We build large machine tools, and mould and aircraft-part shops ask us for one machine that finishes long parts in a single clamping.
Please design a five-axis gantry CNC machining centre for them.

1. We will build 12 a year. It is a premium product: speed and surface quality count before price.
2. Strokes are 8,000 mm long, 3,000 mm across and 1,250 mm upright. The head turns ±360° and tilts ±110°.
3. Rapid speed is 60 m/min on both level axes, 48 m/min upright and 50 rpm on both rotary axes.
4. The spindle gives 42 kW, 67 N m and 24,000 rpm, and takes HSK-A63 holders. Tools weigh up to 7 kg and reach 350 mm. Its full torque must be usable on a 63 mm cutter.
5. Work is clamped in 28 H8 T-slots to DIN 650 and weighs up to 7,000 kg/m². The table must lie under the spindle over both level strokes.
6. Customers' bays are 16 m by 7.5 m. Their cranes lift 10 t, with 7 m under the hook.
7. Slabs settle, so the machine must be re-levelled without dismantling.
8. Jobs run for days among chips and coolant.
9. Each site has 400 V three-phase, air at 6 bar and chilled water.
10. If the mains fail, nothing may drop or swing. An axis that overruns its stroke at rapid speed must be caught.
11. The operator stands at the front, at a control with 400 mm wide panels. Emergency stops are needed at front and rear. We add doors, fences, roof, tool magazine, conveyors and cabinet on site.
12. We are a plate and sheet fabricator with turning and milling. Our cutting bed takes plate up to 3 m long.

---

**What the brief fixes first**

The hardest cut is full torque on a 63 mm cutter: 67 N m / 0.0315 m = 2.1 kN. The longest tool ends 273 + 350 = 623 mm from the tilt axis, so the head must hold 2.1 × 0.623 = 1.3 kN m. At the bottom of the stroke the same force bends the whole ram.

**1. The bridge moves and the work stands still**

A moving table needs its own 8.4 m plus 8 m of stroke, which is 16.4 m in a 16 m bay. A gantry on floor rails fits, but carries its legs along. I put the rails on two fixed walls, 1,440 mm high, with only a bridge on top.

The table lies on the floor, its top at 175 mm. The ram is lowered in from above. With its foot clear of the saddle's towers (3,565 mm), its top hangs at 3,565 + 2,630 = 6.2 m. A table 1 m high would raise that to 7.0 m and leave nothing for slings.

**2. One box beam, with the saddle on its front**

Two beams with the ram between them would twist less, but the second adds about 6.5 t to an estimated 18.3 t of moving mass and costs a quarter of the acceleration. I took one closed box. Whether it is stiff enough depends on the accuracy needed, which the buyer must name:

- Its long plates are 25 to 40 mm thick and it stands 1,020 mm high. Saddle, ram and head (4.8 t, estimated) bend it by FL³/48EI = 47 kN × 4.8³ m³ / (48 × 206 GPa × 0.0216 m⁴) = 0.02 mm.
- Taken at the ram's axis, their weight hangs 1,015 mm before the box's middle, a torque of 48 kN m at most. Half goes to each wall, and at the bottom of Z the twist moves the nose by 24 kN m × 2.4 m / (79 GPa × 0.032 m⁴) × 2.33 m = 0.05 mm.

Both sums leave out the openings, so the geometry must be measured.

**3. Linear motors on the level axes**

An 80 mm screw 9 m long, fixed at both ends, whirls near 270 rpm. At 60 m/min a 40 mm lead asks for 1,500 rpm. Rack and pinion reaches the speed, but brings tooth backlash and wear to a finishing machine.

- X has three primaries a side, 48.6 kN rated in all: 48.6 / 18.3 = 2.7 m/s² before friction.
- Y has two, 16.2 kN: 16.2 / 4.8 = 3.4 m/s².
- Each magnet track has a middle row of screws as well as its edge rows. This holds it flat against the primaries' pull, across a 1 mm air gap.
- Size 55 roller rails flank the tracks, with three blocks a rail.

**4. Seats cast in place**

Each wall is five bolted sections. Seats milled section by section would still have to be lined up over 11.4 m. I level the sections first, then cast 5 mm of steel-filled resin against a ground master. It takes up 3 mm of warp either way. Beam, saddle and ram get the same seats. The resin is less stiff than steel. Its highest mean pressure, under the screwed-on strikers of the end stops, is estimated at 55 N/mm² of 160, still to be tested.

Section length follows the bought parts: 2,280 mm is 38 rail pitches of 60 and three tracks of 760.

**5. A ram driven on both flanks**

Two 50 × 16 ball screws stand in the spindle's plane, one each side, so their thrust doesn't tip the ram.

- Thrust: 2 × 28 N m × 2π / 0.016 m × 0.9 = 19.8 kN.
- With the nut at the bottom, 1.41 m of screw runs free. With a 45 mm core and its upper end fixed, it whirls near 4,300 rpm, against 3,000 in use.
- Two 36 mm plungers at 84 bar carry 2 × 1,018 mm² × 8.4 N/mm² = 17.1 kN, about the weight of ram and head.
- If that balance is lost, the two motor brakes hold 2 × 48 × 2π / 0.016 = 37.7 kN. One alone has only a tenth to spare on an estimated weight.

The ram is a box about 420 × 430 mm of 25 mm plate. At full reach the nose is 2.05 m below the lowest block. The cut bends that length by FL³/3EI = 2.1 kN × 2.05³ m³ / (3 × 206 GPa × 0.00105 m⁴) = 0.03 mm, taking the head to be as stiff as the ram.

**6. A fork with a direct motor in each arm**

A one-armed head is simpler, but hangs the spindle from a single bearing. The fork carries it on two crossed-roller bearings and adds up two motors, 300 N m rated. C has 420 N m. Torque motors have no gear backlash to mark a finished surface.

They don't hold a heavy cut: 300 / 0.623 = 480 N at the longest tool. Spring-shut disc clamps do, with 2 × 2,000 N m on B and 4,000 N m on C. Each B clamp's hub is held by friction: 16 screws × 15 kN × 0.15 × 0.072 m = 2.6 kN m.

Fork and spindle carrier are hollow ductile iron castings. The B seats in both fork arms are ground in line, and a shim in each arm is ground to suit so that the two bearings don't strain each other.

**7. A table for 7,000 kg/m²**

Four bought T-slot plates, 4,198 × 1,574 mm, cover 309 mm beyond the spindle's stroke in front, 89 mm behind and 75 mm each side. Each stands on 14 jacks under crossings of its ribs. Load and own weight give (454 + 36) / 14 = 35 kN a jack on average. The jacks are set with a key from above. The walls stand on 60 wedge levellers, whose screws reach out past the soles.

**8. Leads, hoses and chips**

- The X carrier runs outside the right wall. Two Y carriers lie on the beam, and two link chains rise to the ram.
- Hoses end at manifolds, apart from the boxes for the 400 V leads.
- The head's harness hangs free for 2 m in the ram, so a full turn of C twists it by 180° a metre.
- Bellows cover the X and Y rails. The Z rails stay open beside the ram's cover. Shelves 850 mm long at the walls' ends give the folded bellows room.

**Making**

- Walls: S235 plate. Bridge, saddle and ram: mostly S355. These weldments are stress-relieved and then drilled, so that heat doesn't move the holes. Long beam plates are two halves of 2,690 mm, to suit the cutting bed.
- Housings, covers and pendant: laser-cut sheet, bent or rolled.
- Sleeve, trunnions and hubs: C45 hollow bar, turned, with their seats ground.
- Fork, carrier and aluminium arm covers: sand cast, because they are hollow and curved and 12 machines a year don't pay for a metal mould.
- Motor lanterns: milled from cast iron bar, which saves a pattern for 24 pieces a year.
- Bought: rails, motors, screws, bearings, clamps, spindle, table plates, bellows and carriers.

**Assembly and service**

1. Set and level the walls, then the table.
2. Cast the wall seats. Fit rails, scales, stops and all but the rear magnet tracks.
3. Lower the slides where no magnets lie, push them forward, bolt and dowel the feet on, and lay the last tracks.
4. Crane the beam on and square it. Cast its seat, and hang the saddle on in the same way.
5. Set the balance cylinders in the saddle, lower the ram with its ball screws, and fit their bearings and motors. Raise the C cartridge into its foot, then fit fork, spindle carrier and arm drives.
6. Fit chains, housings, covers and pendant.

A hatch in the ram's back reaches the C unions and plugs. The arm covers unscrew for the B drives.

**Check against the brief**

1. 12 a year, premium: the processes suit the number; not costed. Surface quality isn't shown: vibration at the tool has to be worked out, and test cuts made.
2. Strokes and angles: met. The bare nose runs from 2 to 1,252 mm above the table; tool length shortens the lower end. At the ends of the cross stroke, a level tool longer than about 150 mm can strike the wall, and higher up a longer one the bridge's slide, so the control limits the tilt there. If the buyer needs full tilt there with long tools, the walls must stand further apart.
3. Speeds: Z needs 48 / 0.016 = 3,000 rpm, its motors' full rating. The linear and torque motors' makers must still state their top speeds; all to be tested.
4. Spindle and tools: power, torque, speed and taper met by the bought unit; its maker must confirm 7 kg tools. Full torque is held with B and C clamped. With either turning it is missed in the worst pose. At 350 mm reach the cut also puts 2.1 × 0.35 = 0.74 kN m on the HSK taper. Against the usual 18 kN grip the holder tips over its flange's edge at about 18 × 0.0315 = 0.57 kN m, and the face starts to open sooner, so full torque is missed with tools over about 270 mm, and perhaps with shorter ones. So the control caps the cut: for long tools at the holder maker's limit on bending, and with B or C turning at what their motors hold. Question to the buyer: is full torque needed there too, at the cost of a slower HSK-A100 spindle and much larger B and C drives?
5. Table: cover and slots met; load to be tested, jacks included.
6. Bay: met, about 14.4 m long and 6.6 m wide with the chains at full sweep. Crane: met as drawn, about 6.5 t for the beam and 6.2 m for the ram; the higher bridge and longer ram that Z needs (point 10) must still leave room for slings.
7. Re-levelling: access met, with screws and keys in reach. The travel of levellers and jacks isn't given, and must be checked against the slab's likely settling.
8. Long runs: spindle, linear and torque motors are water-cooled, and the X and Y guides covered. The Z rails are open to chips and coolant below the saddle, a weak spot: they need covers, with room to fold under the saddle, and then a test. The harness's life in twist, hoses included, is also to be tested.
9. Supplies: met, if the cabinet adds 24 V, 5 V, coolant, slideway oil and oil at 60 bar.
10. Mains failure: brakes and clamps shut by spring. Four X brakes of 7.7 kN stop the bridge in about 0.3 m once they have shut; to be tested. The sums below need the drives off, so a safety-rated limit in the cabinet, apart from the control, takes the torque off any axis within 20 ms of leaving its stroke. It reads the scales and the B and C encoders, all safety rated. Until then X and Y run on by 1 m/s × 0.02 s + 8.6 m/s² × (0.02 s)² / 2 = 22 mm at most, at the drives' peak push; to be tested. Overrun:
   - X: met by these sums, if the torque is off in time; to be tested. With the drives off, 18.3 t at 1 m/s is 9.2 kJ, on two absorbers. With the saddle at the right end, the right one takes up to (13.5 × 2.6 + 4.8 × 4.1) / 4.8 / 2 = 5.7 kJ. The drives' peak push of 62 kN a side adds 62 × 0.022 = 1.4 kJ, 7.1 kJ in all, too much for an absorber of 6 kJ like Y's. X has longer ones, which take 8 kJ over 200 mm. They are 50 mm wide too, and fit in the 59 mm between motor and roller blocks. Their force is also 50 kN, and friction under an end stop's four screws holds 4 × 120 kN × 0.15 = 72 kN. At the front they stop the roller blocks 12 mm short of the rails' ends.
   - Y: met with the drives off, 2.4 kJ on one. The other 3.6 kJ take the drives' peak push of 41.4 kN over 87 mm, and the torque is to be off after 22 mm; to be tested.
   - Z: missed. Its cushions take an estimated 0.42 m/s down and 0.26 m/s up, of 0.8, so the control slows it first. In an overrun the control may have failed, so Z needs absorbers for the full 0.8 m/s, screws and motors included, and for the motors' peak push until the torque is off: 56.5 kN × 0.8 m/s × 0.02 s = 0.9 kJ at least. The bare nose ends only 2 mm above the table and the fork 15 mm under the saddle, so the bridge must stand higher and the ram be longer to give them room. The ram's bending and lift must then be summed anew.
   - B: buffers at 112°; to be tested. At 300°/s B meets them 7 ms after leaving its stroke, with the torque still on. Over 6° at most, the motors' peak of 500 N m adds 500 × 0.105 = 52 J to B's own 56 J, so the test must cover 108 J.
   - C: missed. It has no hard stop, and relies on an encoder that counts turns without power. It needs a stop that allows just over two turns; its room in the ram has to be worked out.
11. Operator: met, with 400 mm wide panels at the front, and stops on panel, handwheel and rear box. The pendant turns ±90°, but its arm is fixed.
12. Cutting bed: met; the longest cut piece is 2,815 mm. Casting, grinding and stress relief go beyond the shop's own processes, and must be bought out.

**Open points**

The model below has none of these changes yet:

- Its release waits for the Z absorbers, the higher bridge and longer ram, the Z rails' covers, and the C stop.
- The buyer's answers must come before release, as larger drives would change both head and ram, and walls further apart, or an accuracy that this beam can't hold, the beam.

design.py (build123d, millimetres) builds the pieces and their assembly, and ends with product, the parts list, where each made piece names the folder of its shop programs. Its other words: bodies: what moves as one, the first standing still; joins: how the copies of a body hold; joints: a tree, each at 0 in the pose drawn; holds_by: the pair that keeps a setting, or hand, or load; loops: pins that close a linkage; couples: gears, screws, belts and cables; cables: drawn only; order: each copy with the way it comes from, and how far; show: about six seconds of the product at work; stands: false if it is held, hung or bolted down; mounted: what a wall, door or bench holds; limp: a chain's hinge; slings: cloth or cord fast to two bodies; carries: the load of its use; yearly: how many are made in a year; spec: the ratings, loads, sizes and flows of such a product; drives: what moves each axis; tools: tool points with their payload; unit: two parts of one bought reducer or screw. Part 1 of 6:

FILE: design.py
"""Five-axis high-rail gantry machining centre, strokes 8000 x 3000 x 1250.

The bridge (axis X) runs along y, the saddle (Y) along x, the ram (Z) along z; the fork turns about C and the spindle tilts about B.
Doors, side fences, roof, tool magazine, conveyors and cabinet are added on site; its drives get no torque until both door locks report shut and locked.
"""

import functools
import itertools
import math
from collections import defaultdict
from contextlib import contextmanager

from build123d import *


GRIND = 0.5  # taken off each ground face of a small plate
BED, SHOULDER_H = 5, 6  # each is cast in steel-filled resin against a ground, aligned master, and takes up 3 of warp either way
SHEET = 3  # guards and covers
PITCH = {3: 0.5, 4: 0.7, 5: 0.8, 6: 1, 8: 1.25, 10: 1.5, 12: 1.75, 14: 2, 16: 2, 20: 2.5, 24: 3}
CLEAR = {3: 3.4, 4: 4.5, 5: 5.5, 6: 6.6, 8: 9, 10: 11, 12: 13.5, 14: 15.5, 16: 17.5, 20: 22}
CLINCH_HOLE = 8.7  # for an M6 clinch nut
ANCHOR_HOLE, ANCHOR_WASHER = 32, (25, 60, 8)  # an M24 anchor has 4 of play each way, for the foundation and for aligning
DOWEL_D, SMALL_DOWEL_D, LEAD_IN, LEAD_HOLE = 20, 10, 1, 25
HEAD_D = {3: 5.5, 4: 7, 5: 8.5, 6: 10, 8: 13, 10: 16, 12: 18, 14: 21, 16: 24, 20: 30}

X_RANGE, Y_RANGE, Z_RANGE = (-940, 7060), (-1500, 1500), (-590, 660)
C_POSE, C_SWING = 50, 360
B_POSE, B_SWING = -40, 110

# Walls: five welded sections a side
WALL_X, WALL_HALF, WALL_Y, WALL_TOP = 2400, 400, 1150, 1440
SECTION, SECTIONS = 2280, 5
WALL_END = WALL_Y + SECTIONS * SECTION
LEVELLER_H, SOLE_T, LEDGE = 110, 60, 30
SOLE_TOP = LEVELLER_H + SOLE_T
SIDE_T, RIB_T = 40, 20
WALL_DECK = WALL_TOP - 60
POCKETS, POCKET_L, POCKET_TOP = (140, 900, 1660), 180, 420
ANCHOR_X = 365
LIFT_HOLE, LIFT_D = (1080, 980), 120
BAND_Z, BAND_T, LUG_Y, LUG_Z = 1250, 10, 380, 1335
LOW_BAND_Z, LOW_BAND_T = (430, 520), 5
JACK_Y, JACK_X, JACK_W = 440, 470, 60
JACK_CLAMP_T, JACK_STUD, JACK_STUD_L, JACK_STUD_TOP, STUD_BLOCK_W, STUD_BLOCK_H = 30, (-20, -30), 300, 320, 40, 60
SPLICE_Y, SPLICE_Z, SPLICE_T = 100, (800, 1050), 20
TROUGH_Y, TROUGH_Z, TROUGH_W, TROUGH_SCREW_Z = (380, 1140, 1900), 500, 300, 660
SHELF_L, SHELF_T, SHELF_LIP = 850, 6, 170
SHELF_SCREWS, SHELF_SCREW_Z = (-330, -110, 110, 330), WALL_TOP - 35
GUARD_SCREWS, GUARD_SCREW_Z = (100, 425, 750), 1310
GUARD_FOOT_Y, GUARD_FOOT_W = -120, 40
LOCK_SCREWS, FRONT_LOCK_Z = (-45, 45), 1000

# Table: four floor plates, T-slots 28 to DIN 650
TABLE_W, TABLE_TOP, TABLE_Y = 1574, 175, 900
TABLE_L = 4198  # two plates end to end lie under the spindle over the whole X stroke
TABLE_SEAM = 2
SLOT_PITCH, SLOT_W, SLOT_FOOT, SLOT_NECK, SLOT_DEPTH = 300, 28, 46, 28, 48
TABLE_JACK_X, TABLE_ANCHOR_Y = 420, (-1800, 0, 1800)
TABLE_POCKET_D, TABLE_POCKET_H = 140, 25
TABLE_KEY = 48  # from a jack's axis to the hole for its key
TABLE_PROP_Y = [k * SLOT_PITCH + TABLE_KEY for k in (1.5, 3.5)]  # jacks between the anchors, set through the floor of a slot
TABLE_RIB, TABLE_SPINE, TABLE_GAP, TABLE_JACK_ROOM = 30, 50, 4, 190

# Linear motor axes X and Y: size 55 roller guides either side of the magnet track; u across, v along the stroke
GUIDE_H, RAIL_W, RAIL_H, RAIL_SEAT = 70, 53, 48, 28
BLOCK_L, BLOCK_W, BRAKE_L, BLOCK_SCREWS = 185, 140, 150, (58, 47.5)
RAIL_PITCH, RAIL_SEAM = 60, 0.6
TRACK_L, TRACK_W, TRACK_H, TRACK_BASE = 760, 334, 20, 11
TRACK_SCREWS = [(s * 155, TRACK_L * (k - 1.5) / 4) for s in (-1, 0, 1) for k in range(4)]  # the middle row holds the track flat against the primaries' pull
AIR_GAP, COOLER_T, PRIMARY_L, PRIMARY_W, PRIMARY_PITCH, PRIMARY_LEAD, WATER_U = 1, 12, 704, 342, 724, 325, 60
PRIMARY_SCREWS = [(u, v) for u in (-110, 0, 110) for v in (-280, -160, 160, 280)]
X_PRIMARIES, Y_PRIMARIES = (-PRIMARY_PITCH, 0, PRIMARY_PITCH), (-PRIMARY_PITCH / 2, PRIMARY_PITCH / 2)
LANE, SCALE_H, READER_V, READER_SCREWS = 200, 35, 120, (-40, 40)  # scale at +LANE, stops at -LANE
STOP_L, STOP_H, STRIKER_H, STOP_SCREWS = 200, 50, 60, (-75, -25, 25, 75)  # end stops and strikers
ABSORBER_D, ABSORBER_L, ABSORBER_STROKE, ABSORBER_H, ABSORBER_LAND, OVERRUN = 50, 380, 150, 30, 20, 10
STOP_REACH = STOP_L + ABSORBER_LAND + ABSORBER_L + OVERRUN
X_ABSORBER_L, X_ABSORBER_STROKE = 480, 200  # the bridge needs longer ones than the saddle
X_STOP_REACH = STOP_REACH + X_ABSORBER_L - ABSORBER_L
X_GAUGE, X_BLOCKS, X_BRAKES, X_STRIKER = 300, (-750, 0, 750), [(-300, -375), (300, 375)], 375
Y_GAUGE, Y_BLOCKS, Y_BRAKES, Y_RAIL_L = 350, (-600, 0, 600), [(350, -190), (350, 190)], 5040
X_RAIL_SCREWS = [RAIL_PITCH * (k + 0.5) for k in range(SECTION // RAIL_PITCH)]  # in each section
Y_RAIL_SCREWS = [RAIL_PITCH * (k + 0.5) for k in range(Y_RAIL_L // 2 // RAIL_PITCH)]  # on each half of the beam
TRACKS = [TRACK_L * (k + 0.5) for k in range(3)]  # on each wall section, and on each half of the beam
Y_STOP, Y_SCALE_SCREWS = Y_RANGE[1] + STOP_REACH, (600, 1800)

# Bridge
BRIDGE_Y = 3165
X_SEAT = WALL_TOP + BED
SLIDE_Z, SLIDE_L, SLIDE_HALF, CARRIAGE_T = X_SEAT + GUIDE_H + BED, 2410, WALL_HALF - SHEET, 80
SLIDE_TOP = SLIDE_Z + CARRIAGE_T
SLIDE_SCREW_Z, SLIDE_END_T, SLIDE_END_SCREWS = SLIDE_Z + 40, 6, (-280, 0, 280)
SLIDE_END_PLUGS = [(x, 1915) for x in (-150, 150)]
SKIRT_TOP, SKIRT_SCREWS, DRIVER_T, DRIVER_SCREWS = 1690, (-1100, -550, 550, 1100), 6, (-50, 50)
HOOD_TOP, HOOD_LIP, HOOD_NOSE, HOOD_SCREWS = 1990, 45, 60, (-300, 0, 300)
FOOT_L, FOOT_HALF, FOOT_SIDE, KNEE_REACH, KNEE_T, KNEE_Z, KNEES = 1330, 390, 375, 820, 40, 1700, 5
KNEE_BAND_W, KNEE_BAND_T = 140, 6
FOOT_SCREWS = [(u, v) for u in (-170, 170) for v in (-510, -240, 240, 510)]
FOOT_DOWELS = [(240, -520), (-240, 520)]
BEAM_Z, BEAM_TOP, BEAM_HALF, BEAM_FACE, BEAM_BACK = 2000, 3020, 2690, 2600, 3725
FOOT_Z, FOOT_TOP = SLIDE_TOP + BED, BEAM_Z - BED
FOOT_FLOOR, FOOT_DECK = FOOT_Z + 40, FOOT_TOP - 100
BEAM_FRONT, BEAM_FLOOR, BEAM_DECK, BEAM_FRONT_T, BEAM_T, BEAM_END_T = BEAM_FACE + BED, BEAM_Z + 30, BEAM_TOP - 25, 40, 25, 30
BEAM_RIBS = [670 * k for k in range(-3, 4)]
BEAM_SCREWS = [(x, y) for x in (1700, 2120, 2400, 2620) for y in (-615, 615)]
BEAM_DOWELS = [(2260, y) for y in (-615, 615)]
BEAM_PORT = (2300, 2550)  # a port in each half of the back: leads go in on the right, hoses on the left
Y_AXIS_Z = 2520
END_COVER = (2570, 3600, 2125, 2950, 70)
END_COVER_SCREWS = [(y, z) for y in (2550, 3620) for z in (2200, 2875)]
LAMP_X, LAMP_Y, LAMP_SCREWS = 620, -480, (-280, 280)

# Bellows
FOLD, FRAME_T, X_FOLDS, Y_FOLDS = 40, 8, 156, 56
X_BELLOWS_Z, X_TAB_TOP, X_BELLOWS_SCREWS = (WALL_TOP + 5, 1790), 1822, [(x, 1808) for x in (-300, 0, 300)]
Y_BELLOWS_Y, Y_BELLOWS_Z = (2490, 2800), (2035, 3075)
Y_TAB_BACK, Y_BELLOWS_SCREWS = 2880, [(2825, 3055), (2862, 3055)]

# Saddle
SADDLE_HALF, SADDLE_Z, SADDLE_TOP, SADDLE_BACK = 737, 2040, 3440, BEAM_FACE - GUIDE_H - BED
SADDLE_FACE, SADDLE_T = SADDLE_BACK - CARRIAGE_T, 30
SADDLE_FLOOR, DECK_TOP, TOWER_TOP = SADDLE_Z + SADDLE_T, 3400, 3565
TOWER_DECK = TOWER_TOP - 60
CHEEK_X, CHEEK_OUT, CHEEK_Y, TOWER_X, TOWER_SLOT = 280, 330, 1905, 520, 58
TOWER_IN, TOWER_ROOM, TOWER_FRONT_T = 470, 65, 40
CHEEK_GUSSETS, CHEEK_GUSSET_X = (-400, -150, 150, 400), 435  # heights from the middle block
CHEEK_COVER_X, CHEEK_COVER_HALF, CHEEK_COVER_SCREWS = 450, 605, (-550, 0, 550)
WING_X, WING_Y, WING_TOP = 555, 2435, 3430
WING_SCREWS_Z, FRAME_SCREWS_Z, FRAME_PLATE_T = (2200, 2735, 3270), (2150, 2550, 2950), 6
OILER_X, OILER_Z, OILER_HALF, OILER_T, OILER_SCREWS = 336, 2115, (42, 62), 45, (-25, 25)
OIL_PORT, OIL_FEED_X, Y_LEAD_X, Y_WATER_X = (355, 2145), 262, 125, (160, 90)  # ways for the oil lines, and for the Y motors' leads and hoses
OIL_RUN_X = CHEEK_X - 6  # over the sole the oil feed keeps to the web, clear of the nut bracket's screws
MANIFOLD_X, MANIFOLD_Z, MANIFOLD_H, MANIFOLD_DEPTH = (-440, -70), 3062, 54, 140  # under the saddle box
TRAY_X, TRAY_Z, TRAY_TOP, TRAY_W, TRAY_T = (600, 1420), 3115, 3245, 180, 4
TRAY_SCREWS = [(x, z) for x in (630, 710) for z in (3160, 3220)]
TRAY_STEPS, TRAY_BRACKET_T = [(850, 3275), (790, 3310)], 8
CHAIN_SHELF_T, CHAIN_SHELF_HALF, CHAIN_SHELF_SCREWS = 6, 670, (-600, -200, 200, 600)
SADDLE_BOX = (450, 220, 3100, 3370)
BOTTLE_Y, BOTTLE_D, BOTTLE_L, BOTTLE_SCREWS = 2830, 229, 900, (280, 130)
HOSE_D, HOSE_BEND, HOSE_X, HOSE_Y = 24, 100, 620, (2500, 3060)  # from the accumulator to the cylinders: SAE 100R17, DN 16, 210 bar
GUSSET_X, GUSSET_L, GUSSET_H = 585, 370, 120

# Ram and Z drive: size 45 roller guides, ball screws 50 x 16, servo flanges 155
RAM_Y, RAM_HALF, RAM_Z, RAM_TOP, RAM_T = 2150, 215, 1480, 4050, 25
RAM_OUT = RAM_HALF - BED
RAM_IN, RAM_FACE, RAM_FLOOR = RAM_OUT - RAM_T, 210, RAM_Z + 50 - GRIND
HATCH_HALF, HATCH_Z = 110, (1620, 1920)  # in the ram's back, for the unions and plugs of C
HATCH_SCREWS = [(s * (HATCH_HALF + 22), z) for s in (-1, 1) for z in (HATCH_Z[0] - 10, sum(HATCH_Z) / 2, HATCH_Z[1] + 10)]
HARNESS_BAR_Y, HARNESS_BAR_SCREWS = RAM_Y - 45, (-112, 112)
COVER_Y, COVER_HALF, YOKE_TOP, CAP_TOP = 1900, 222, 4110, 4345
COVER_SCREW_X, CAP_SCREWS_Y, EAR_Y, EAR_X = 175, (1960, 2200), 2262, 450
Z_RAIL_Y, Z_RAIL_W, Z_RAIL_H, Z_RAIL_SEAT, Z_GUIDE_H, Z_BLOCK_W, Z_BLOCK_SCREWS = 1975, 45, 38, 21, 60, 120, (50, 40)
Z_BLOCK_MID = (SADDLE_FLOOR + TOWER_DECK) / 2
Z_BLOCKS = [Z_BLOCK_MID + dz for dz in (-560, 0, 560)]
Z_RAIL_PITCH = 52.5
Z_RAIL_SCREWS = [RAM_Z + 25 + Z_RAIL_PITCH * k for k in range(49)]
Z_SCALE, Z_SCALE_SCREWS, Z_READER, Z_READER_LEAD = (2285, 3685), (2335, 2985, 3635), 3020, 3160
SCREW_X, SCREW_D, LEAD = 397, 50, 16
NUT_Z, NUT_D, NUT_CIRCLE, NUT_ARM, NUT_FOOT, NUT_WIDTH = 2805, 75, 93, 60, 30, 100  # DIN 69051 nut
NUT_FOOT_Z, NUT_NOSE, NUT_ANGLES = (-135, 75), 55, [a + b for a in (0, 180) for b in (-45, -15, 15, 45)]
NUT_BRACKET_SCREWS = [(y, dz) for y in (-28, 28) for dz in (-115, 55)]
NUT_BRACKET_DOWELS, NUT_OIL_WAY, OIL_WAY_D = [(0, -115), (0, 55)], (0, 25), 8
LANTERN_W, LANTERN_H, LANTERN_FLOOR, LANTERN_ROOF, LANTERN_WINDOW = 180, 220, 60, 190, 110
LANTERN_BORE, LANTERN_PILOT_Z = 62, 135
LANTERN_SCREWS = [(x, y) for x in (-35, 35) for y in (-74, 74)]
LANTERN_DOWELS = [(0, y) for y in (-74, 74)]
THRUST_D, THRUST_H, THRUST_SEAT, THRUST_CIRCLE = 100, 34, 55, 80  # ZKLF 40100
SERVO_W, SERVO_L, SERVO_PILOT, SERVO_CIRCLE, SERVO_SHAFT = 155, 310, 130, 165, 32
SUPPORT_CIRCLE = 80
NUT_BORE, SERVO_BORE, THRUST_BORE = NUT_D + 0.05, SERVO_PILOT + 0.05, THRUST_D + 0.02
CYLINDER_AT, CYLINDER_D, CYLINDER_BORE, CYLINDER_SCREWS, ROD_D = (400, 2350), 60, 44, 45, 36
BOARD_AT, BOARD_L, BOARD_W, BOARD_T, BOARD_SCREWS, BOARD_PLUGS, SPACER_H = (0, 1985), 100, 60, 1.6, (45, 25), (-24, 15), 10

# Cable carriers of X and Y, and the link chains of Z
CARRIER_W, CARRIER_H, CARRIER_PITCH, CARRIER_CHEEK, CARRIER_CHEEK_H, CARRIER_BAR = 180, 80, 90, 5, (78, 74), (25, 6)  # outer and inner links
TONGUE_L, TONGUE_T, TONGUE_SCREWS = 80, 6, [(x, y) for x in (-60, -20) for y in (-60, 60)]  # end brackets
X_CARRIER_X, X_CARRIER_FIXED, X_CARRIER_BEND, X_CARRIER_R = WALL_X + WALL_HALF + TROUGH_W / 2, 6200, 6880, 330
X_CARRIER_END = BRIDGE_Y + TONGUE_L / 2
GLIDE_RISE, GLIDE_SECTIONS = 2 * X_CARRIER_R, 2  # on the front sections the troughs stand higher, and the upper run slides in them
Y_CARRIER_FIXED, Y_CARRIER_BEND, Y_CARRIER_END, Y_CARRIER_R, Y_LANE = 700, 1590, 650, 140, 130
TONGUE_H = CARRIER_H / 2 + 1  # from the carrier's middle to the face that it is screwed to
X_CARRIER_LOW, Y_CARRIER_LOW = TROUGH_Z + SHEET + TONGUE_H, BEAM_TOP + TONGUE_H
X_CARRIER_TOP, Y_CARRIER_TOP = X_CARRIER_LOW + 2 * X_CARRIER_R + TONGUE_H, Y_CARRIER_LOW + 2 * Y_CARRIER_R + TONGUE_H
LINK_L, LINK_W, LINK_H, LINK_CHEEK, LINK_PIN, END_PAD, END_SCREWS = 115, 140, 85, 8, 20, 2, (-55, -90)
CHAIN_START, CHAIN_HEADINGS = (1237, 3226), [0, 0, *(25.5 * k for k in range(1, 6)), *[153] * 12]
CHAIN_PLATE_T = 10
CHAIN_PLATE_Y, CHAIN_Y = SADDLE_BACK + TRAY_T - CHAIN_PLATE_T, SADDLE_BACK + TRAY_T + END_PAD + LINK_W / 2

# Head, measured from the point where B crosses C
PIVOT_Z = 1040
FORK_R, FORK_TOP_R, FORK_TOP, FORK_HALF, FORK_PAD = 275, 287, 310, 198, 281
FORK_GAP, FORK_WINDOW, ARM_FACE, CROWN_Z, LID_T = 120, 205, 215, 215, 15
GALLERY_HALF, GALLERY_W, GALLERY_Z, GALLERY_DROP = 262, 70, 240, 222  # cable way in the crown
FORK_SCREW_R, FORK_SCREW_ANGLES = 143, [a + b for a in (90, 270) for b in (-42, -20, 20, 42)]
FORK_WALL, FORK_BOSS = 24, 40
LID_SCREWS = [(x, y) for x in (-225, 225) for y in (-120, 120)]
BUMPER_AT, BUMPER_D, BUMPER_L = (140, 180), 40, 40
RECEIVER_Z, RECEIVER_LEAD = (245, 290), (17, 297)
COVER_R, COVER_ROOM, COVER_WALL, COVER_SCREW_R, COVER_SEAT = 166, 148, 6, 157, 4
COVER_TOP, GASKET_T, WEEP_D, WEEP_R = CROWN_Z - 2, 3, 4, 144
WEEP_SPOT_D, WEEP_SPOT_H = 6, 17  # the drain's spot face, and its height over the cover's rim
COMB_X, COMB_SCREWS, COMB_H = 100, (-18, 18), 19  # the harness is tied down here
B_SEAL_D, B_SEAL_X, B_SEAL_W, B_SEAL_SHOULDER = 160, 122, 12, 146
B_BEARING_D, B_BEARING_X, B_BEARING_W, B_BORE, B_INNER_CIRCLE, B_OUTER_CIRCLE = 210, 134, 25, 90, 112, 187  # crossed roller ring RU148
B_STATOR_D, B_STATOR_X, B_STATOR_W, B_STATOR_CIRCLE, B_ROTOR_D, B_HUB_D = 280, 147, 65, 260, 212, 170
TRUNNION_D, TRUNNION_BORE, TRUNNION_END, TRUNNION_FLARE, B_PILOT, B_SHIM_T = 140, 70, 251, 3, 6, 2
HUB_WEB, HUB_END, HUB_ROOM, B_PLATE_T, B_BOSS_HALF, B_BOSS_R, B_BOSS_END = 189, 208, 128, 8, 18, (114, 138), 236
B_CLAMP_D, B_CLAMP_PILOT, B_CLAMP_END, B_CLAMP_CIRCLE, B_CLAMP_HUB = 220, 186, 239, 200, (118, 162, 226)
DISC_HUB_CIRCLE, DISC_HUB_SCREWS, DISC_HUB_SEAT, DISC_HUB_PILOT, DISC_HUB_PLAY = 144, 16, 219, 4, 0.08  # the clamp's hub on the rotor hub
B_ENCODER_D, B_ENCODER_X, B_ENCODER_CIRCLE = 156, 238, 135
UNION_CORE_D, UNION_X, UNION_HEAD_D, UNION_HEAD = 46, 130, 72, (252, 264)
TILT_STOP_ANGLE, TILT_STOP_AT, TILT_STOP_D, TILT_STOP_L, TILT_STOP_STUD = B_SWING + 2, (22, -178), 40, 20, 30  # where the buffers meet the carrier's flat
STUD_FLAT_D, STUD_FLAT_SET = 16, 4  # a flat, cast square to each buffer's stud, starts its drill
CARRIER_HALF, CARRIER_CORNER, CARRIER_NOSE, CARRIER_TAIL, CARRIER_ROOM = 115, 85, -200, 150, 198
SPINDLE_D, SPINDLE_SEAT, SPINDLE_CIRCLE, NOSE_Z, TOOL_Z = 170, 50, 196, -273, -425
SPINDLE_BODY_D, SPINDLE_END, SHAFT_END, PLUG_X, PLUG_Z, PLUG_HALF = 164, 70, 40, (24, 48), 118, (36, 14)
B_STATOR_BORE, B_BEARING_BORE, B_PILOT_BORE, SPINDLE_BORE = B_STATOR_D + 0.06, B_BEARING_D + 0.02, B_BORE + 0.01, SPINDLE_D + 0.08
TAIL_SCREWS = [(x, y) for x in (-82, 82) for y in (-82, 82)]
C_FLANGE_Z, C_FLANGE_D, C_FLANGE_R, C_BODY_D, C_BODY_TOP = 385, 430, 195, 340, 560
C_PILOT_D = C_BODY_D + 0.1
C_FLANGE_ANGLES = [45 + 90 * k + a for k in range(4) for a in (-12, 12)]
SLEEVE_D, SLEEVE_FLANGE, SLEEVE_PILOT, SLEEVE_BORE, SLEEVE_TOP = 330, 345, 200, 110, 665
SLEEVE_NECK, O_RING_CORD, O_RING_ROOM = 315, 5, 4  # the lid presses an O-ring under the sleeve's flange
C_BEARING_Z, C_BEARING_W, C_BEARING_D, C_BEARING_BORE, C_INNER_CIRCLE, C_OUTER_CIRCLE = 362, 35, 295, 160, 184, 270  # RU228X
C_WEB_TOP, C_STATOR_D, C_STATOR_Z, C_STATOR_TOP, C_ROTOR_D, C_ROTOR_BORE = 420, 310, 435, 555, 222, 156
SHRINK_FIT, RING_FIT, FLOAT = 0.08, 0.03, 0.5  # interference of a rotor and of a bearing ring; end play of a floating ring
C_CAP_TOP, C_CAP_CIRCLE, C_STATOR_CIRCLE, C_TOP_BEARING = 600, 325, 285, (150, 190, 575, 595)  # 61830
C_CLAMP_BORE, C_CLAMP_HUB, C_CLAMP_TOP, C_CLAMP_CIRCLE, C_ENCODER_CIRCLE = 140, 170, 635, 230, 185
COLLAR_D, COLLAR_Z, COLLAR_CIRCLE, C_SEAL_D = 440, 333, 400, 360
BREATHER_ANGLE, BREATHER_Z = 195, 352

# Front housings: the face is an arc seen from the side
OPENING_HALF, PILASTER_W, WINDOW_W, HOUSING_RIB_W = 1805, 240, 600, 170
HOUSING_HALF = OPENING_HALF + PILASTER_W + WINDOW_W + HOUSING_RIB_W
WINDOW_X = OPENING_HALF + PILASTER_W + WINDOW_W / 2
SILL_H, HOUSING_D, HOUSING_TOP, BOW_R, BOW_Y, BOW_Z = 125, 200, 2130, 4400, 4340, 850
WINDOW_Z, WINDOW_SET, FACE_SET, BARS_Z, BAR_W, BAR_WALL = (620, 1950), 100, 30, (795, 1270, 1750), 16, 2
ROOF_X, ROOF_Y, ROOF_T = 2990, (128, 440), 8
STAY_X, STAY_Z, STAY_W = 300, 1500, 30

# Pendant, measured from the axis of its swivel
PENDANT_AT, PENDANT_HALF, PENDANT_TOP = (1545, -400), 252, 1510
PENDANT_FACE = [(100, PENDANT_TOP), (-120, PENDANT_TOP), (-200, 1005), (-445, 785), (-445, 748)]
PENDANT_BACK = [(-445, 742), (-340, 742), (10, 1040), (99, PENDANT_TOP - 5)]
GRAB_AT, GRAB_D, GRAB_WALL = (-465, 707), 25, 2
PANEL_W, SCREEN_H, MACHINE_PANEL_H, KEYBOARD_H, PANEL_T = 400, 336, 120, 274, 6
SCREEN_V, MACHINE_PANEL_V, KEYBOARD_V = -195, -425, -168
SWIVEL_H, SWIVEL_CIRCLE, ARM_W, ARM_WALL, ARM_Z, ARM_SKEW = 36, 160, 120, 5, 2060, 10
ARM_ROOT_Y, POST_Y, BRACKET_SIZE, BRACKET_X = HOUSING_D + 10, 290, (160, 260), 1580
ROOT_PLATE_T, ROOT_PLATE_DROP, DOUBLER_T, DOUBLER_Y, TAB_W, TAB_T, PORT_D = 12, 70, 10, (-108, 90), 24, 6, 25
TOWER_Y, TOWER_D, LAMP_H = -100, 60, 62
HANDLE_AT = [(-90, 1340), (-135, 1050)]
HANDWHEEL_AT = (-50, 1300)
PANEL_STOP, HANDWHEEL_STOP, REAR_STOP = (-160, -18, PANEL_T), (0, 112, 36), (0, 100, 148)

EX, EY, EZ = Vector(1, 0, 0), Vector(0, 1, 0), Vector(0, 0, 1)
SIDES = (-1, 1)
ORANGE, GREY, WHITE, SLATE, BLACK = "#f2661b paint", "#d3d6d9 paint", "#f1f3f4 paint", "#8793a6 paint", "#17171a paint"
STEEL, STRONG_STEEL, THIN_STEEL = "mild steel S235", "structural steel S355", "steel DC01"

# ---------------------------------------------------------------- features

PIECES, HOLES, PROFILES, IN_WORK = {}, defaultdict(list), {}, []


def piece(**entry):
    """Lists the piece that a make_ function builds, under the function's name."""

    def listed(make):
        name = make.__name__[5:].replace("_", " ").capitalize()
        PIECES[name] = dict(entry) if "bought" in entry else {"folder": make.__name__[5:], **entry}

        @functools.cache
        @functools.wraps(make)
        def built():
            IN_WORK.append(name)
            shape = make()
            IN_WORK.pop()
            return shape

        built.name = name
        return built

    return listed


def made(material, finish):
    return piece(material=material, finish=finish)


def bought(what, kg, finish="steel", material="steel", **more):
    return piece(bought=what, grams=round(kg * 1000), finish=finish, material=material, **more)


def resin(kg):
    return bought("steel-filled epoxy resin for cast seats, 160 N/mm2", kg, "#4a4d52 plastic", "epoxy resin")


def block(x0, x1, y0, y1, z0, z1, mode=Mode.ADD):
    with Locations(((x0 + x1) / 2, (y0 + y1) / 2, (z0 + z1) / 2)):
        Box(abs(x1 - x0), abs(y1 - y0), abs(z1 - z0), mode=mode)


def rods(d, spots, along, length, mode=Mode.ADD):
    with Locations(*[Plane(spot, z_dir=along).location for spot in spots]):
        Cylinder(d / 2, length, align=(Align.CENTER, Align.CENTER, Align.MIN), mode=mode)


def bores(d, spots, along, depth):
    rods(d, spots, along, depth, Mode.SUBTRACT)


def drilled(d, spots, along, depth, **more):
    """Holes from the spots along a direction; they also go on the piece's hole list."""
    bores(d, spots, along, depth)
    HOLES[IN_WORK[-1]] += [{"d": d, "at": Vector(spot), "along": Vector(along), "depth": depth, **more} for spot in spots]


def thread(d, spot, along, length, male=False, pitch=None):
    """A thread that a bought piece comes with."""
    entry = {"male": male, "d": d, "pitch": pitch or PITCH[d], "from": tuple(Vector(spot)), "to": tuple(Vector(spot) + along * length)}
    PIECES[IN_WORK[-1]].setdefault("threads", []).append(entry)


def tapped(d, spots, along, depth, through=False, pitch=None):
    drilled(d, spots, along, depth, pitch=pitch or PITCH[d], through=through)
    if "bought" in PIECES[IN_WORK[-1]]:
        for spot in spots:
            thread(d, spot, along, depth, pitch=pitch)


def reamed(d, spots, along, depth):
    drilled(d, spots, along, depth, ream=True)


def lead_in(d, spot, along, size=LEAD_IN):
    """A chamfer at the mouth of a bore."""
    with Locations(Plane(spot, z_dir=along).location):
        Cone(d / 2 + size, d / 2, size, align=(Align.CENTER, Align.CENTER, Align.MIN), mode=Mode.SUBTRACT)


def sunk(d, spots, along, head_depth, depth):
    """Counterbored holes for cap screws."""
    bores(HEAD_D[d] + 2, spots, along, head_depth)
    bores(CLEAR[d], spots, along, depth)


def across(axis, at):
    """The plane square to an axis: EX has (y, z), EY has (x, z), EZ has (x, y)."""
    return Plane.YZ.offset(at) if axis == EX else Plane.XZ.offset(-at) if axis == EY else Plane.XY.offset(at)


def prism(corners, axis, start, end, mode=Mode.ADD):
    """An outline of corners (u, v) or (u, v, radius), extruded along an axis."""
    with BuildSketch() as flat:
        Polygon(*[c[:2] for c in corners], align=None)
        for u, v, radius in (c for c in corners if len(c) > 2):
            fillet(flat.vertices().sort_by_distance((u, v, 0))[0], radius)
    extrude(across(axis, start) * flat.sketch, end - start, dir=axis, mode=mode)


def window(u0, u1, v0, v1, radius, axis, start, end, mode=Mode.SUBTRACT):
    prism([(u0, v0, radius), (u1, v0, radius), (u1, v1, radius), (u0, v1, radius)], axis, start, end, mode)


def turned(profile, mode=Mode.ADD):
    """A profile of (diameter, z), revolved about z."""
    with BuildSketch(Plane.XZ) as half:
        Polygon(*[(d / 2, z) for d, z in profile], align=None)
    revolve(half.sketch, Axis.Z, mode=mode)
    PROFILES.setdefault(IN_WORK[-1], profile)


def ring(bore, outside, z0, z1, mode=Mode.ADD):
    turned([(bore, z0), (outside, z0), (outside, z1), (bore, z1)], mode)


def bent(path, t, axis, start, end):
    """Sheet of thickness t to the left of a path, bent on an inside radius of t, from start to end along an axis."""
    points = [Vector(*p) for p in path]
    ways = [(b - a).normalized() for a, b in zip(points, points[1:])]
    near, far = [], []
    for point, before, after in zip(points, ways[:1] + ways, ways + ways[-1:]):
        other = point + EZ.cross(before + after) * (t / (1 + before.dot(after)))
        turn = before.cross(after).Z
        radii = ((), ()) if abs(turn) < 1e-9 else ((2 * t,), (t,)) if turn > 0 else ((t,), (2 * t,))
        near.append((point.X, point.Y, *radii[0]))
        far.append((other.X, other.Y, *radii[1]))
    prism(near + far[::-1], axis, start, end)


def circle(d, count, z, first=0):
    return polar(d / 2, [first + 360 * k / count for k in range(count)], z)


def polar(r, angles, z):
    return [(r * math.cos(math.radians(a)), r * math.sin(math.radians(a)), z) for a in angles]


def four(u, v, z, at=(0, 0)):
    return [(at[0] + a * u, at[1] + b * v, z) for a in SIDES for b in SIDES]


def on(z, spots):
    return [(x, y, z) for x, y in spots]


def moved(frame, spots):
    return [(frame * Pos(*spot)).position for spot in spots]


def turn_of(frame, way):
    return (frame * Pos(*way)).position - frame.position


def mirrored(spots):
    return [(s * x, y, z) for s in SIDES for x, y, z in spots]


# ---------------------------------------------------------------- linear motor axes: u, v and the height above the rail seat

X_AXES = [Pos(s * WALL_X, BRIDGE_Y, X_SEAT) for s in SIDES]
Y_AXIS = Plane((0, BEAM_FACE, Y_AXIS_Z), x_dir=EZ, z_dir=-EY).location
X_RAIL_STATIONS = [WALL_Y + SECTION * k + y - BRIDGE_Y for k in range(SECTIONS) for y in X_RAIL_SCREWS]
Y_RAIL_STATIONS = [s * v for s in SIDES for v in Y_RAIL_SCREWS]
X_TRACK_STATIONS = [WALL_Y + SECTION * k + y - BRIDGE_Y for k in range(SECTIONS) for y in TRACKS][:-1]
Y_TRACK_STATIONS = sorted(s * v for s in SIDES for v in TRACKS)
X_SCALE_STATIONS = X_TRACK_STATIONS[:-1]
Y_SCALE_STATIONS = [s * v for s in SIDES for v in Y_SCALE_SCREWS]
X_STOPS, Y_STOPS = [X_STRIKER + end + s * X_STOP_REACH for s, end in zip(SIDES, X_RANGE)], (-Y_STOP, Y_STOP)
SECTION_STOPS = [(v + BRIDGE_Y - WALL_Y) % SECTION for v in X_STOPS]  # every section is drilled for both stops
CARRIAGE_TOP = GUIDE_H + BED + CARRIAGE_T
X_RUNNERS = [(s * X_GAUGE, v) for s in SIDES for v in X_BLOCKS]
Y_RUNNERS = [(s * Y_GAUGE, v) for s in SIDES for v in Y_BLOCKS]


def carriage_screws(runners, primaries, striker):
    """Where the screws of blocks, brakes, primaries, striker and reading head pass a carriage plate, by size."""
    return {
        "M14x110": [(u, v) for at in runners for u, v, _ in four(*BLOCK_SCREWS, 0, at)],
        "M10x120": [(u, v + at) for at in primaries for u, v in PRIMARY_SCREWS],
        "M16x110": [(-LANE, striker + v) for v in STOP_SCREWS],
        "M6x100": [(LANE, READER_V + v) for v in READER_SCREWS],
    }


def size_of(screw):
    return int(screw[1:].split("x")[0])


def track_screws(stations):
    return [(u, v + at) for at in stations for u, v in TRACK_SCREWS]


def stop_screws(*stations):
    return sorted({(-LANE, at + v) for at in stations for v in STOP_SCREWS})


def lead_end(primary):
    """A primary's lead and water ports lie at its end toward the carriage's middle."""
    return -1 if primary > 0 else 1


X_CARRIAGE = carriage_screws(X_RUNNERS + X_BRAKES, X_PRIMARIES, X_STRIKER)
Y_CARRIAGE = carriage_screws(Y_RUNNERS + Y_BRAKES, Y_PRIMARIES, 0)
X_POWER_HOLES, Y_POWER_HOLES = [[(0, at + lead_end(at) * PRIMARY_LEAD) for at in primaries] for primaries in (X_PRIMARIES, Y_PRIMARIES)]
X_WATER_HOLES, Y_WATER_HOLES = [[(s * WATER_U, v) for _, v in holes for s in SIDES] for holes in (X_POWER_HOLES, Y_POWER_HOLES)]
X_LEAD_HOLES, Y_LEAD_HOLES = [*X_POWER_HOLES, *X_WATER_HOLES, *X_BRAKES, (LANE, READER_V)], Y_POWER_HOLES + Y_WATER_HOLES


def rail_bed(half, v0, v1, rail_w, rails, screws):
    """Resin under the plane z = 0, with a shoulder on both flanks of each rail; screws: the spots of each size."""
    block(-half, half, v0, v1, -BED, 0)
    for u in rails:
        for s in SIDES:
            block(u + s * rail_w / 2, u + s * (rail_w / 2 + 12), v0, v1, 0, SHOULDER_H)
    for d, spots in screws.items():
        bores(CLEAR[d], on(0, spots), -EZ, BED)


def axis_bed(gauge, v0, v1, rails, tracks, scale, stops):
    screws = {14: [(s * gauge, v) for s in SIDES for v in rails], 8: track_screws(tracks), 6: [(LANE, v) for v in scale], 16: stop_screws(*stops)}
    rail_bed(gauge + 45, v0, v1, RAIL_W, (-gauge, gauge), screws)


def carriage_bed(gauge, half_length, carriage, leads):
    """Resin between a carriage plate and what is screwed to it, with a shoulder for one row of blocks."""
    edge = gauge + BLOCK_W / 2
    block(-edge - 20, edge + 20, -half_length, half_length, GUIDE_H, GUIDE_H + BED)
    block(edge, edge + 20, -half_length, half_length, GUIDE_H - SHOULDER_H, GUIDE_H)
    for screw, spots in carriage.items():
        bores(CLEAR[size_of(screw)], on(GUIDE_H, spots), EZ, BED)
    bores(LEAD_HOLE, on(GUIDE_H, leads), EZ, BED)


@resin(15)
def make_wall_bed():  # about a section's front edge; cast once all sections are levelled
    with BuildPart() as p:
        axis_bed(X_GAUGE, 0, SECTION, X_RAIL_SCREWS, TRACKS, TRACKS, SECTION_STOPS)
    return p.part


@resin(36)
def make_beam_bed():
    with BuildPart() as p:
        axis_bed(Y_GAUGE, -Y_RAIL_L / 2, Y_RAIL_L / 2, Y_RAIL_STATIONS, Y_TRACK_STATIONS, Y_SCALE_STATIONS, Y_STOPS)
    return p.part


@resin(15)
def make_slide_bed():
    with BuildPart() as p:
        carriage_bed(X_GAUGE, X_PRIMARIES[-1] + PRIMARY_L / 2 + 10, X_CARRIAGE, X_LEAD_HOLES)
    return p.part


@resin(11)
def make_saddle_bed():
    with BuildPart() as p:
        carriage_bed(Y_GAUGE, Y_PRIMARIES[-1] + PRIMARY_L / 2 + 10, Y_CARRIAGE, Y_LEAD_HOLES)
    return p.part


def rail(width, height, seat, screw, v0, v1, stations):
    half, waist = width / 2, width / 2 - 7
    side = [(half, 0), (half, 0.3 * height), (waist, 0.45 * height), (waist, 0.6 * height), (half, 0.75 * height), (half, height)]
    prism(side + [(-u, z) for u, z in side[::-1]], EY, v0, v1)
    sunk(screw, [(0, v, height) for v in stations], -EZ, height - seat, height)


def runner(length, width, height, rail_w, rail_h, screw, pattern):
    """A block or brake astride its rail."""
    block(-width / 2, width / 2, -length / 2 + 15, length / 2 - 15, height - 30, height)
    block(-rail_w, rail_w, -length / 2, length / 2, height / 7, height - 2)
    block(-rail_w / 2 - 0.05, rail_w / 2 + 0.05, -length, length, 0, rail_h + 0.05, Mode.SUBTRACT)
    tapped(screw, four(*pattern, height), -EZ, 28)


def scale_bar(v0, v1, height, stations):
    block(-15, 15, v0, v1, 0, height)
    sunk(6, [(0, v, height) for v in stations], -EZ, height - 20, height)


GUIDE_55 = "roller guideway size 55, its blocks with wipers and lubricating cartridges"


@bought(GUIDE_55, 187)
def make_x_rail():  # matched lengths, butt-joined in the middle of each wall section
    with BuildPart() as p:
        rail(RAIL_W, RAIL_H, RAIL_SEAT, 14, WALL_Y + 10 - BRIDGE_Y, WALL_END - 10 - BRIDGE_Y, X_RAIL_STATIONS)
        with Locations(*[(0, WALL_Y + SECTION * (k + 0.5) - BRIDGE_Y, z) for k in range(SECTIONS) for z in (0, RAIL_H)]):
            Box(2 * RAIL_W, RAIL_SEAM, RAIL_SEAM, mode=Mode.SUBTRACT)
    return p.part


@bought(GUIDE_55, 82)
def make_y_rail():
    with BuildPart() as p:
        rail(RAIL_W, RAIL_H, RAIL_SEAT, 14, -Y_RAIL_L / 2, Y_RAIL_L / 2, Y_RAIL_STATIONS)
    return p.part


@bought(GUIDE_55, 5.5)
def make_roller_block():
    with BuildPart() as p:
        runner(BLOCK_L, BLOCK_W, GUIDE_H, RAIL_W, RAIL_H, 14, BLOCK_SCREWS)
    return p.part


@bought("spring-applied rail brake size 55, air release 6 bar, 7.7 kN", 5, "blackened steel")
def make_rail_brake():
    with BuildPart() as p:
        runner(BRAKE_L, BLOCK_W, GUIDE_H, RAIL_W, RAIL_H, 14, BLOCK_SCREWS)
    return p.part


LINEAR_MOTOR = "iron-core linear motor 400 V, 8.1 kN rated, 20.7 kN peak"


@bought(LINEAR_MOTOR, 32, "stainless steel")
def make_magnet_track():
    with BuildPart() as p:
        block(-TRACK_W / 2, TRACK_W / 2, -TRACK_L / 2 + 0.25, TRACK_L / 2 - 0.25, 0, TRACK_BASE)
        with Locations(*[(0, TRACK_L * ((k + 0.5) / 8 - 0.5), TRACK_BASE) for k in range(8)]):
            Box(280, TRACK_L / 8 - 6, TRACK_H - TRACK_BASE, align=(Align.CENTER, Align.CENTER, Align.MIN))
        sunk(8, on(TRACK_H, TRACK_SCREWS), -EZ, TRACK_H - TRACK_BASE, TRACK_H)
    return p.part


@bought(LINEAR_MOTOR, 56, "black plastic")
def make_motor_primary():
    with BuildPart() as p:
        window(-PRIMARY_W / 2, PRIMARY_W / 2, -PRIMARY_L / 2, PRIMARY_L / 2, 8, EZ, TRACK_H + AIR_GAP, GUIDE_H - COOLER_T, Mode.ADD)
        tapped(10, on(GUIDE_H - COOLER_T, PRIMARY_SCREWS), -EZ, 27)
    return p.part


@bought("water cooling plate for a linear primary 704 x 342", 7, "aluminium", "aluminium")
def make_cooling_plate():
    with BuildPart() as p:
        block(-PRIMARY_W / 2, PRIMARY_W / 2, -PRIMARY_L / 2, PRIMARY_L / 2, GUIDE_H - COOLER_T, GUIDE_H)
        bores(CLEAR[10], on(GUIDE_H, PRIMARY_SCREWS), -EZ, COOLER_T)
        bores(LEAD_HOLE, [(0, PRIMARY_LEAD, GUIDE_H)], -EZ, COOLER_T)
    return p.part


@bought("absolute linear scale 9220, safety rated", 20, "aluminium", "aluminium")
def make_x_scale():
    with BuildPart() as p:
        scale_bar(X_SCALE_STATIONS[0] - 50, X_SCALE_STATIONS[-1] + 50, SCALE_H, X_SCALE_STATIONS)
    return p.part


@bought("absolute linear scale 3700, safety rated", 8, "aluminium", "aluminium")
def make_y_scale():
    with BuildPart() as p:
        scale_bar(-Y_SCALE_SCREWS[1] - 50, Y_SCALE_SCREWS[1] + 50, SCALE_H, Y_SCALE_STATIONS)
    return p.part


@bought("reading head for an absolute scale, 5 V", 0.3, "black plastic", "aluminium")
def make_reading_head():
    with BuildPart() as p:
        block(-15, 15, -55, 55, SCALE_H + AIR_GAP, GUIDE_H)
        tapped(6, [(0, v, GUIDE_H) for v in READER_SCREWS], -EZ, 18)
    return p.part


@made(STEEL, "blackened steel")
def make_striker():
    with BuildPart() as p:
        block(-25, 25, -STOP_L / 2, STOP_L / 2, GUIDE_H - STRIKER_H, GUIDE_H)
        tapped(16, [(0, v, GUIDE_H) for v in STOP_SCREWS], -EZ, 32)
    return p.part


@made(STEEL, "blackened steel")
def make_end_stop():
    with BuildPart() as p:
        block(-25, 25, -STOP_L / 2, STOP_L / 2 + ABSORBER_LAND, 0, STOP_H)
        drilled(CLEAR[16], [(0, v, STOP_H) for v in STOP_SCREWS], -EZ, STOP_H)
        tapped(20, [(0, STOP_L / 2 + ABSORBER_LAND, ABSORBER_H)], -EY, 30)
    return p.part


ABSORBER = "hydraulic safety shock absorber, stroke 150, 6 kJ, 50 kN, with M20 stud"  # at full speed the saddle brings 2.4 kJ to one
X_ABSORBER = "hydraulic safety shock absorber, stroke 200, 8 kJ, 50 kN, with M20 stud"  # at full speed the bridge brings up to 5.7 kJ to one, and its drives 1.4 kJ more until their torque is off


def absorber_body(length, stroke):
    """Stands out along +z."""
    end = length - stroke - 20
    turned([(0, -24), (20, -24), (20, 0), (ABSORBER_D, 0), (ABSORBER_D, end), (20.1, end), (20.1, 30), (0, 30)])
    for s in SIDES:
        block(s * 23, s * ABSORBER_D, -ABSORBER_D, ABSORBER_D, end - 25, end, Mode.SUBTRACT)
    thread(20, (0, 0, 0), -EZ, 24, male=True)


def absorber_rod(length, stroke):
    turned([(0, stroke + 35), (20, stroke + 35), (20, length - 20), (36, length - 20), (36, length - 2), (32, length), (0, length)])


@bought(ABSORBER, 2.4, "blackened steel")
def make_absorber_body():
    with BuildPart() as p:
        absorber_body(ABSORBER_L, ABSORBER_STROKE)
    return p.part


@bought(ABSORBER, 0.7, "chrome")
def make_absorber_rod():
    with BuildPart() as p:
        absorber_rod(ABSORBER_L, ABSORBER_STROKE)
    return p.part


@bought(X_ABSORBER, 3, "blackened steel")
def make_x_absorber_body():
    with BuildPart() as p:
        absorber_body(X_ABSORBER_L, X_ABSORBER_STROKE)
    return p.part


@bought(X_ABSORBER, 0.9, "chrome")
def make_x_absorber_rod():
    with BuildPart() as p:
        absorber_rod(X_ABSORBER_L, X_ABSORBER_STROKE)
    return p.part


# ---------------------------------------------------------------- walls, about the middle of a section's front edge on the floor


@made(STEEL, GREY)
def make_wall_sole():
    with BuildPart() as p:
        block(-WALL_HALF - LEDGE, WALL_HALF + LEDGE, 0, SECTION, LEVELLER_H, SOLE_TOP)
        drilled(ANCHOR_HOLE, mirrored([(ANCHOR_X, y, SOLE_TOP) for y in POCKETS]), -EZ, SOLE_T)
    return p.part

def wall_side():
    block(-SIDE_T / 2, SIDE_T / 2, 0, SECTION, SOLE_TOP, WALL_DECK)
    for y in POCKETS:
        window(y - POCKET_L / 2, y + POCKET_L / 2, SOLE_TOP - 50, POCKET_TOP, 15, EX, -SIDE_T, SIDE_T)
    bores(LIFT_D, [(-SIDE_T, *LIFT_HOLE)], EX, 2 * SIDE_T)


@made(STEEL, GREY)
def make_wall_inner_side():
    with BuildPart() as p:
        wall_side()
    return p.part


@made(STEEL, GREY)
def make_wall_outer_side():
    with BuildPart() as p:
        wall_side()
        tapped(20, [(SIDE_T / 2, y, z) for y in (SPLICE_Y, SECTION - SPLICE_Y) for z in SPLICE_Z], -EX, SIDE_T, through=True)
        tapped(10, [(SIDE_T / 2, y, TROUGH_SCREW_Z + rise) for y in TROUGH_Y for rise in (0, GLIDE_RISE)], -EX, SIDE_T, through=True)
    return p.part


@made(STEEL, GREY)
def make_wall_end():
    with BuildPart() as p:
        block(SIDE_T - WALL_HALF, WALL_HALF - SIDE_T, 0, SIDE_T, SOLE_TOP, WALL_DECK)
    return p.part


@made(STEEL, GREY)
def make_wall_rib():
    with BuildPart() as p:
        block(SIDE_T - WALL_HALF, WALL_HALF - SIDE_T, 0, RIB_T, SOLE_TOP, WALL_DECK)
        window(-190, 190, POCKET_TOP + 100, WALL_DECK - 220, 150, EY, 0, RIB_T)
    return p.part


@made(STEEL, GREY)
def make_wall_top():
    with BuildPart() as p:
        block(-WALL_HALF - LEDGE, WALL_HALF + LEDGE, 0, SECTION, WALL_DECK, WALL_TOP)
        tapped(14, mirrored([(X_GAUGE, y, WALL_TOP) for y in X_RAIL_SCREWS]), -EZ, 32)
        tapped(8, on(WALL_TOP, track_screws(TRACKS)), -EZ, 20)
        tapped(6, [(LANE, y, WALL_TOP) for y in TRACKS], -EZ, 16)
        tapped(16, on(WALL_TOP, stop_screws(*SECTION_STOPS)), -EZ, 32)
        tapped(12, [(x, 0, SHELF_SCREW_Z) for x in SHELF_SCREWS], EY, 28)
        tapped(12, [(x, SECTION, SHELF_SCREW_Z) for x in SHELF_SCREWS], -EY, 22)
    return p.part


@made(STEEL, GREY)
def make_wall_band():
    with BuildPart() as p:
        block(-BAND_T / 2, BAND_T / 2, 0, SECTION, BAND_Z, WALL_DECK)
    return p.part


@made(STEEL, GREY)
def make_wall_low_band():
    with BuildPart() as p:
        block(-LOW_BAND_T / 2, LOW_BAND_T / 2, 0, SECTION, *LOW_BAND_Z)
    return p.part


@made(STEEL, WHITE)
def make_guard_lug():
    with BuildPart() as p:
        prism([(0, -30), (60, -30, 20), (60, 30, 20), (0, 30)], EY, -BAND_T / 2, BAND_T / 2)
        bores(22, [(35, -BAND_T, 0)], EY, 2 * BAND_T)
    return p.part


@made(STEEL, GREY)
def make_splice_plate():
    with BuildPart() as p:
        window(-SPLICE_Y - 70, SPLICE_Y + 70, SPLICE_Z[0] - 70, SPLICE_Z[1] + 70, 20, EX, -SPLICE_T / 2, SPLICE_T / 2, Mode.ADD)
        drilled(CLEAR[20], [(SPLICE_T / 2, s * SPLICE_Y, z) for s in SIDES for z in SPLICE_Z], -EX, SPLICE_T)
    return p.part


@bought("wedge levelling mount 230 x 130, M24", 17, "#1c3594 paint", "cast iron")
def make_leveller():  # its adjusting screw points along +x
    with BuildPart() as p:
        block(-110, 120, -65, 65, 0, 25)
        prism([(-100, 25), (125, 25), (125, 80), (-100, 60)], EY, -55, 55)
        block(-100, 90, -60, 60, 55, LEVELLER_H)
        rods(18, [(125, 0, 52)], EX, 35)
        rods(30, [(125, 0, 52)], EX, 14)
        tapped(24, [(0, 0, LEVELLER_H)], -EZ, 50)
    return p.part


@made(STEEL, BLACK)
def make_jack_post():
    with BuildPart() as p:
        block(0, JACK_W, -JACK_W / 2, JACK_W / 2, 0, SOLE_TOP)
        tapped(20, [(JACK_W, 0, LEVELLER_H + SOLE_T / 2)], -EX, JACK_W, through=True)
    return p.part


@made(STEEL, BLACK)
def make_jack_clamp():  # bears on the post and on the sole's ledge
    with BuildPart() as p:
        window(WALL_HALF + 5 - JACK_X, JACK_W + 5, -50, 50, 5, EZ, SOLE_TOP, SOLE_TOP + JACK_CLAMP_T, Mode.ADD)
        drilled(CLEAR[20], [(*JACK_STUD, SOLE_TOP + JACK_CLAMP_T)], -EZ, JACK_CLAMP_T)
    return p.part


@made(STEEL, BLACK)
def make_stud_block():
    with BuildPart() as p:
        block(-STUD_BLOCK_W / 2, STUD_BLOCK_W / 2, -STUD_BLOCK_W / 2, STUD_BLOCK_W / 2, 0, STUD_BLOCK_H)
        tapped(20, [(0, 0, STUD_BLOCK_H)], -EZ, STUD_BLOCK_H, through=True)
    return p.part


@piece(bought=f"ROD M20x{JACK_STUD_L}")
def make_jack_stud():
    with BuildPart() as p:
        rods(20, [(0, 0, 0)], -EZ, JACK_STUD_L)
    return p.part


@bought("heavy washer DIN 6340 M24", 0.15, "blackened steel")
def make_anchor_washer():
    bore, outside, thick = ANCHOR_WASHER
    with BuildPart() as p:
        ring(bore, outside, 0, thick)
    return p.part


@made(STEEL, GREY)
def make_bellows_shelf():  # carries the folded bellows past a wall's end
    edge = 2 * SHELF_T + 2
    with BuildPart() as p:
        bent([(WALL_HALF, WALL_TOP - SHELF_LIP), (WALL_HALF, WALL_TOP), (-WALL_HALF, WALL_TOP), (-WALL_HALF, WALL_TOP - SHELF_LIP)], SHELF_T, EY, edge, SHELF_L - edge)
        bent([(SHELF_L - SHELF_T, X_TAB_TOP), (SHELF_L - SHELF_T, WALL_TOP), (0, WALL_TOP), (0, WALL_TOP - 70)], SHELF_T, EX, edge - WALL_HALF, WALL_HALF - edge)
        drilled(CLEAR[12], [(x, 0, SHELF_SCREW_Z) for x in SHELF_SCREWS], EY, SHELF_T)
        tapped(6, [(x, SHELF_L, z) for x, z in X_BELLOWS_SCREWS], -EY, SHELF_T, through=True)
        drilled(CLEAR[10], mirrored([(STAY_X, SHELF_L, STAY_Z)]), -EY, SHELF_T)
        for s in SIDES:
            tapped(6, [(s * WALL_HALF, y, GUARD_SCREW_Z) for y in GUARD_SCREWS], EX * -s, SHELF_T, through=True)
        tapped(6, [(-WALL_HALF, GUARD_SCREWS[-1], GUARD_SCREW_Z + 2 * LOCK_SCREWS[1])], EX, SHELF_T, through=True)  # for the rear door lock
    return p.part


@made(THIN_STEEL, "#d3d9dd paint")
def make_guard_panel():
    with BuildPart() as p:
        block(-SHEET / 2, SHEET / 2, HOUSING_D + 10 - WALL_Y, -2, LEVELLER_H, WALL_TOP - 2)
        drilled(CLEAR[6], [(SHEET / 2, -y, GUARD_SCREW_Z) for y in GUARD_SCREWS], -EX, SHEET)
        bores(PORT_D, [(SHEET / 2, POST_Y - WALL_Y, POST_PORT_Z[0])], -EX, SHEET)  # for the leads of pendant and door lock
    return p.part


@made(STEEL, "#d3d9dd paint")
def make_guard_foot_block():
    with BuildPart() as p:
        block(-GUARD_FOOT_W / 2, GUARD_FOOT_W / 2, -GUARD_FOOT_W / 2, GUARD_FOOT_W / 2, LEVELLER_H + 6, LEVELLER_H + 26)
        tapped(16, [(0, 0, LEVELLER_H + 26)], -EZ, 20, through=True)
    return p.part


@bought("levelling foot 60, M16 x 130", 0.3, "zinc steel")
def make_guard_foot():
    with BuildPart() as p:
        turned([(0, 0), (60, 0), (60, 6), (24, 20), (16, 20), (16, 150), (0, 150)])
        with BuildSketch(Plane.XY.offset(20)):
            RegularPolygon(12, 6, major_radius=False)
        extrude(amount=12)
        thread(16, (0, 0, 32), EZ, 118, male=True)
    return p.part


@bought("guard-locking door switch 24 V, two channels, locked by a spring", 0.6, "#d3161c plastic", "PA6")
def make_door_lock():  # on the plane z = 0
    with BuildPart() as p:
        window(-20, 20, -95, 95, 4, EZ, 0, 40, Mode.ADD)
        block(-13, 13, 75, 81, 15, 40, Mode.SUBTRACT)
        sunk(6, [(0, v, 40) for v in LOCK_SCREWS], -EZ, 20, 40)
    return p.part


TROUGH_NUTS = [(TROUGH_W / 2 + u, (X_CARRIER_FIXED + v - WALL_Y) % SECTION, TROUGH_Z) for v, u in TONGUE_SCREWS]


@made(THIN_STEEL, GREY)
def make_carrier_trough():
    with BuildPart() as p:
        bent([(0, TROUGH_SCREW_Z + 40), (0, TROUGH_Z), (TROUGH_W, TROUGH_Z), (TROUGH_W, TROUGH_Z + 80)], SHEET, EY, 2, SECTION - 2)
        drilled(CLEAR[10], [(0, y, TROUGH_SCREW_Z) for y in TROUGH_Y], EX, SHEET)
        bores(CLINCH_HOLE, TROUGH_NUTS, EZ, SHEET)
    return p.part


# ---------------------------------------------------------------- table, about the middle of a plate on the floor

SLOT_COUNT = (TABLE_L + TABLE_SEAM) // SLOT_PITCH
SLOTS = [SLOT_PITCH * (k - (SLOT_COUNT - 1) / 2) for k in range(SLOT_COUNT)]
T_SLOT = [(SLOT_W / 2, 0), (SLOT_W / 2, -SLOT_NECK), (SLOT_FOOT / 2, -SLOT_NECK), (SLOT_FOOT / 2, -SLOT_DEPTH)]
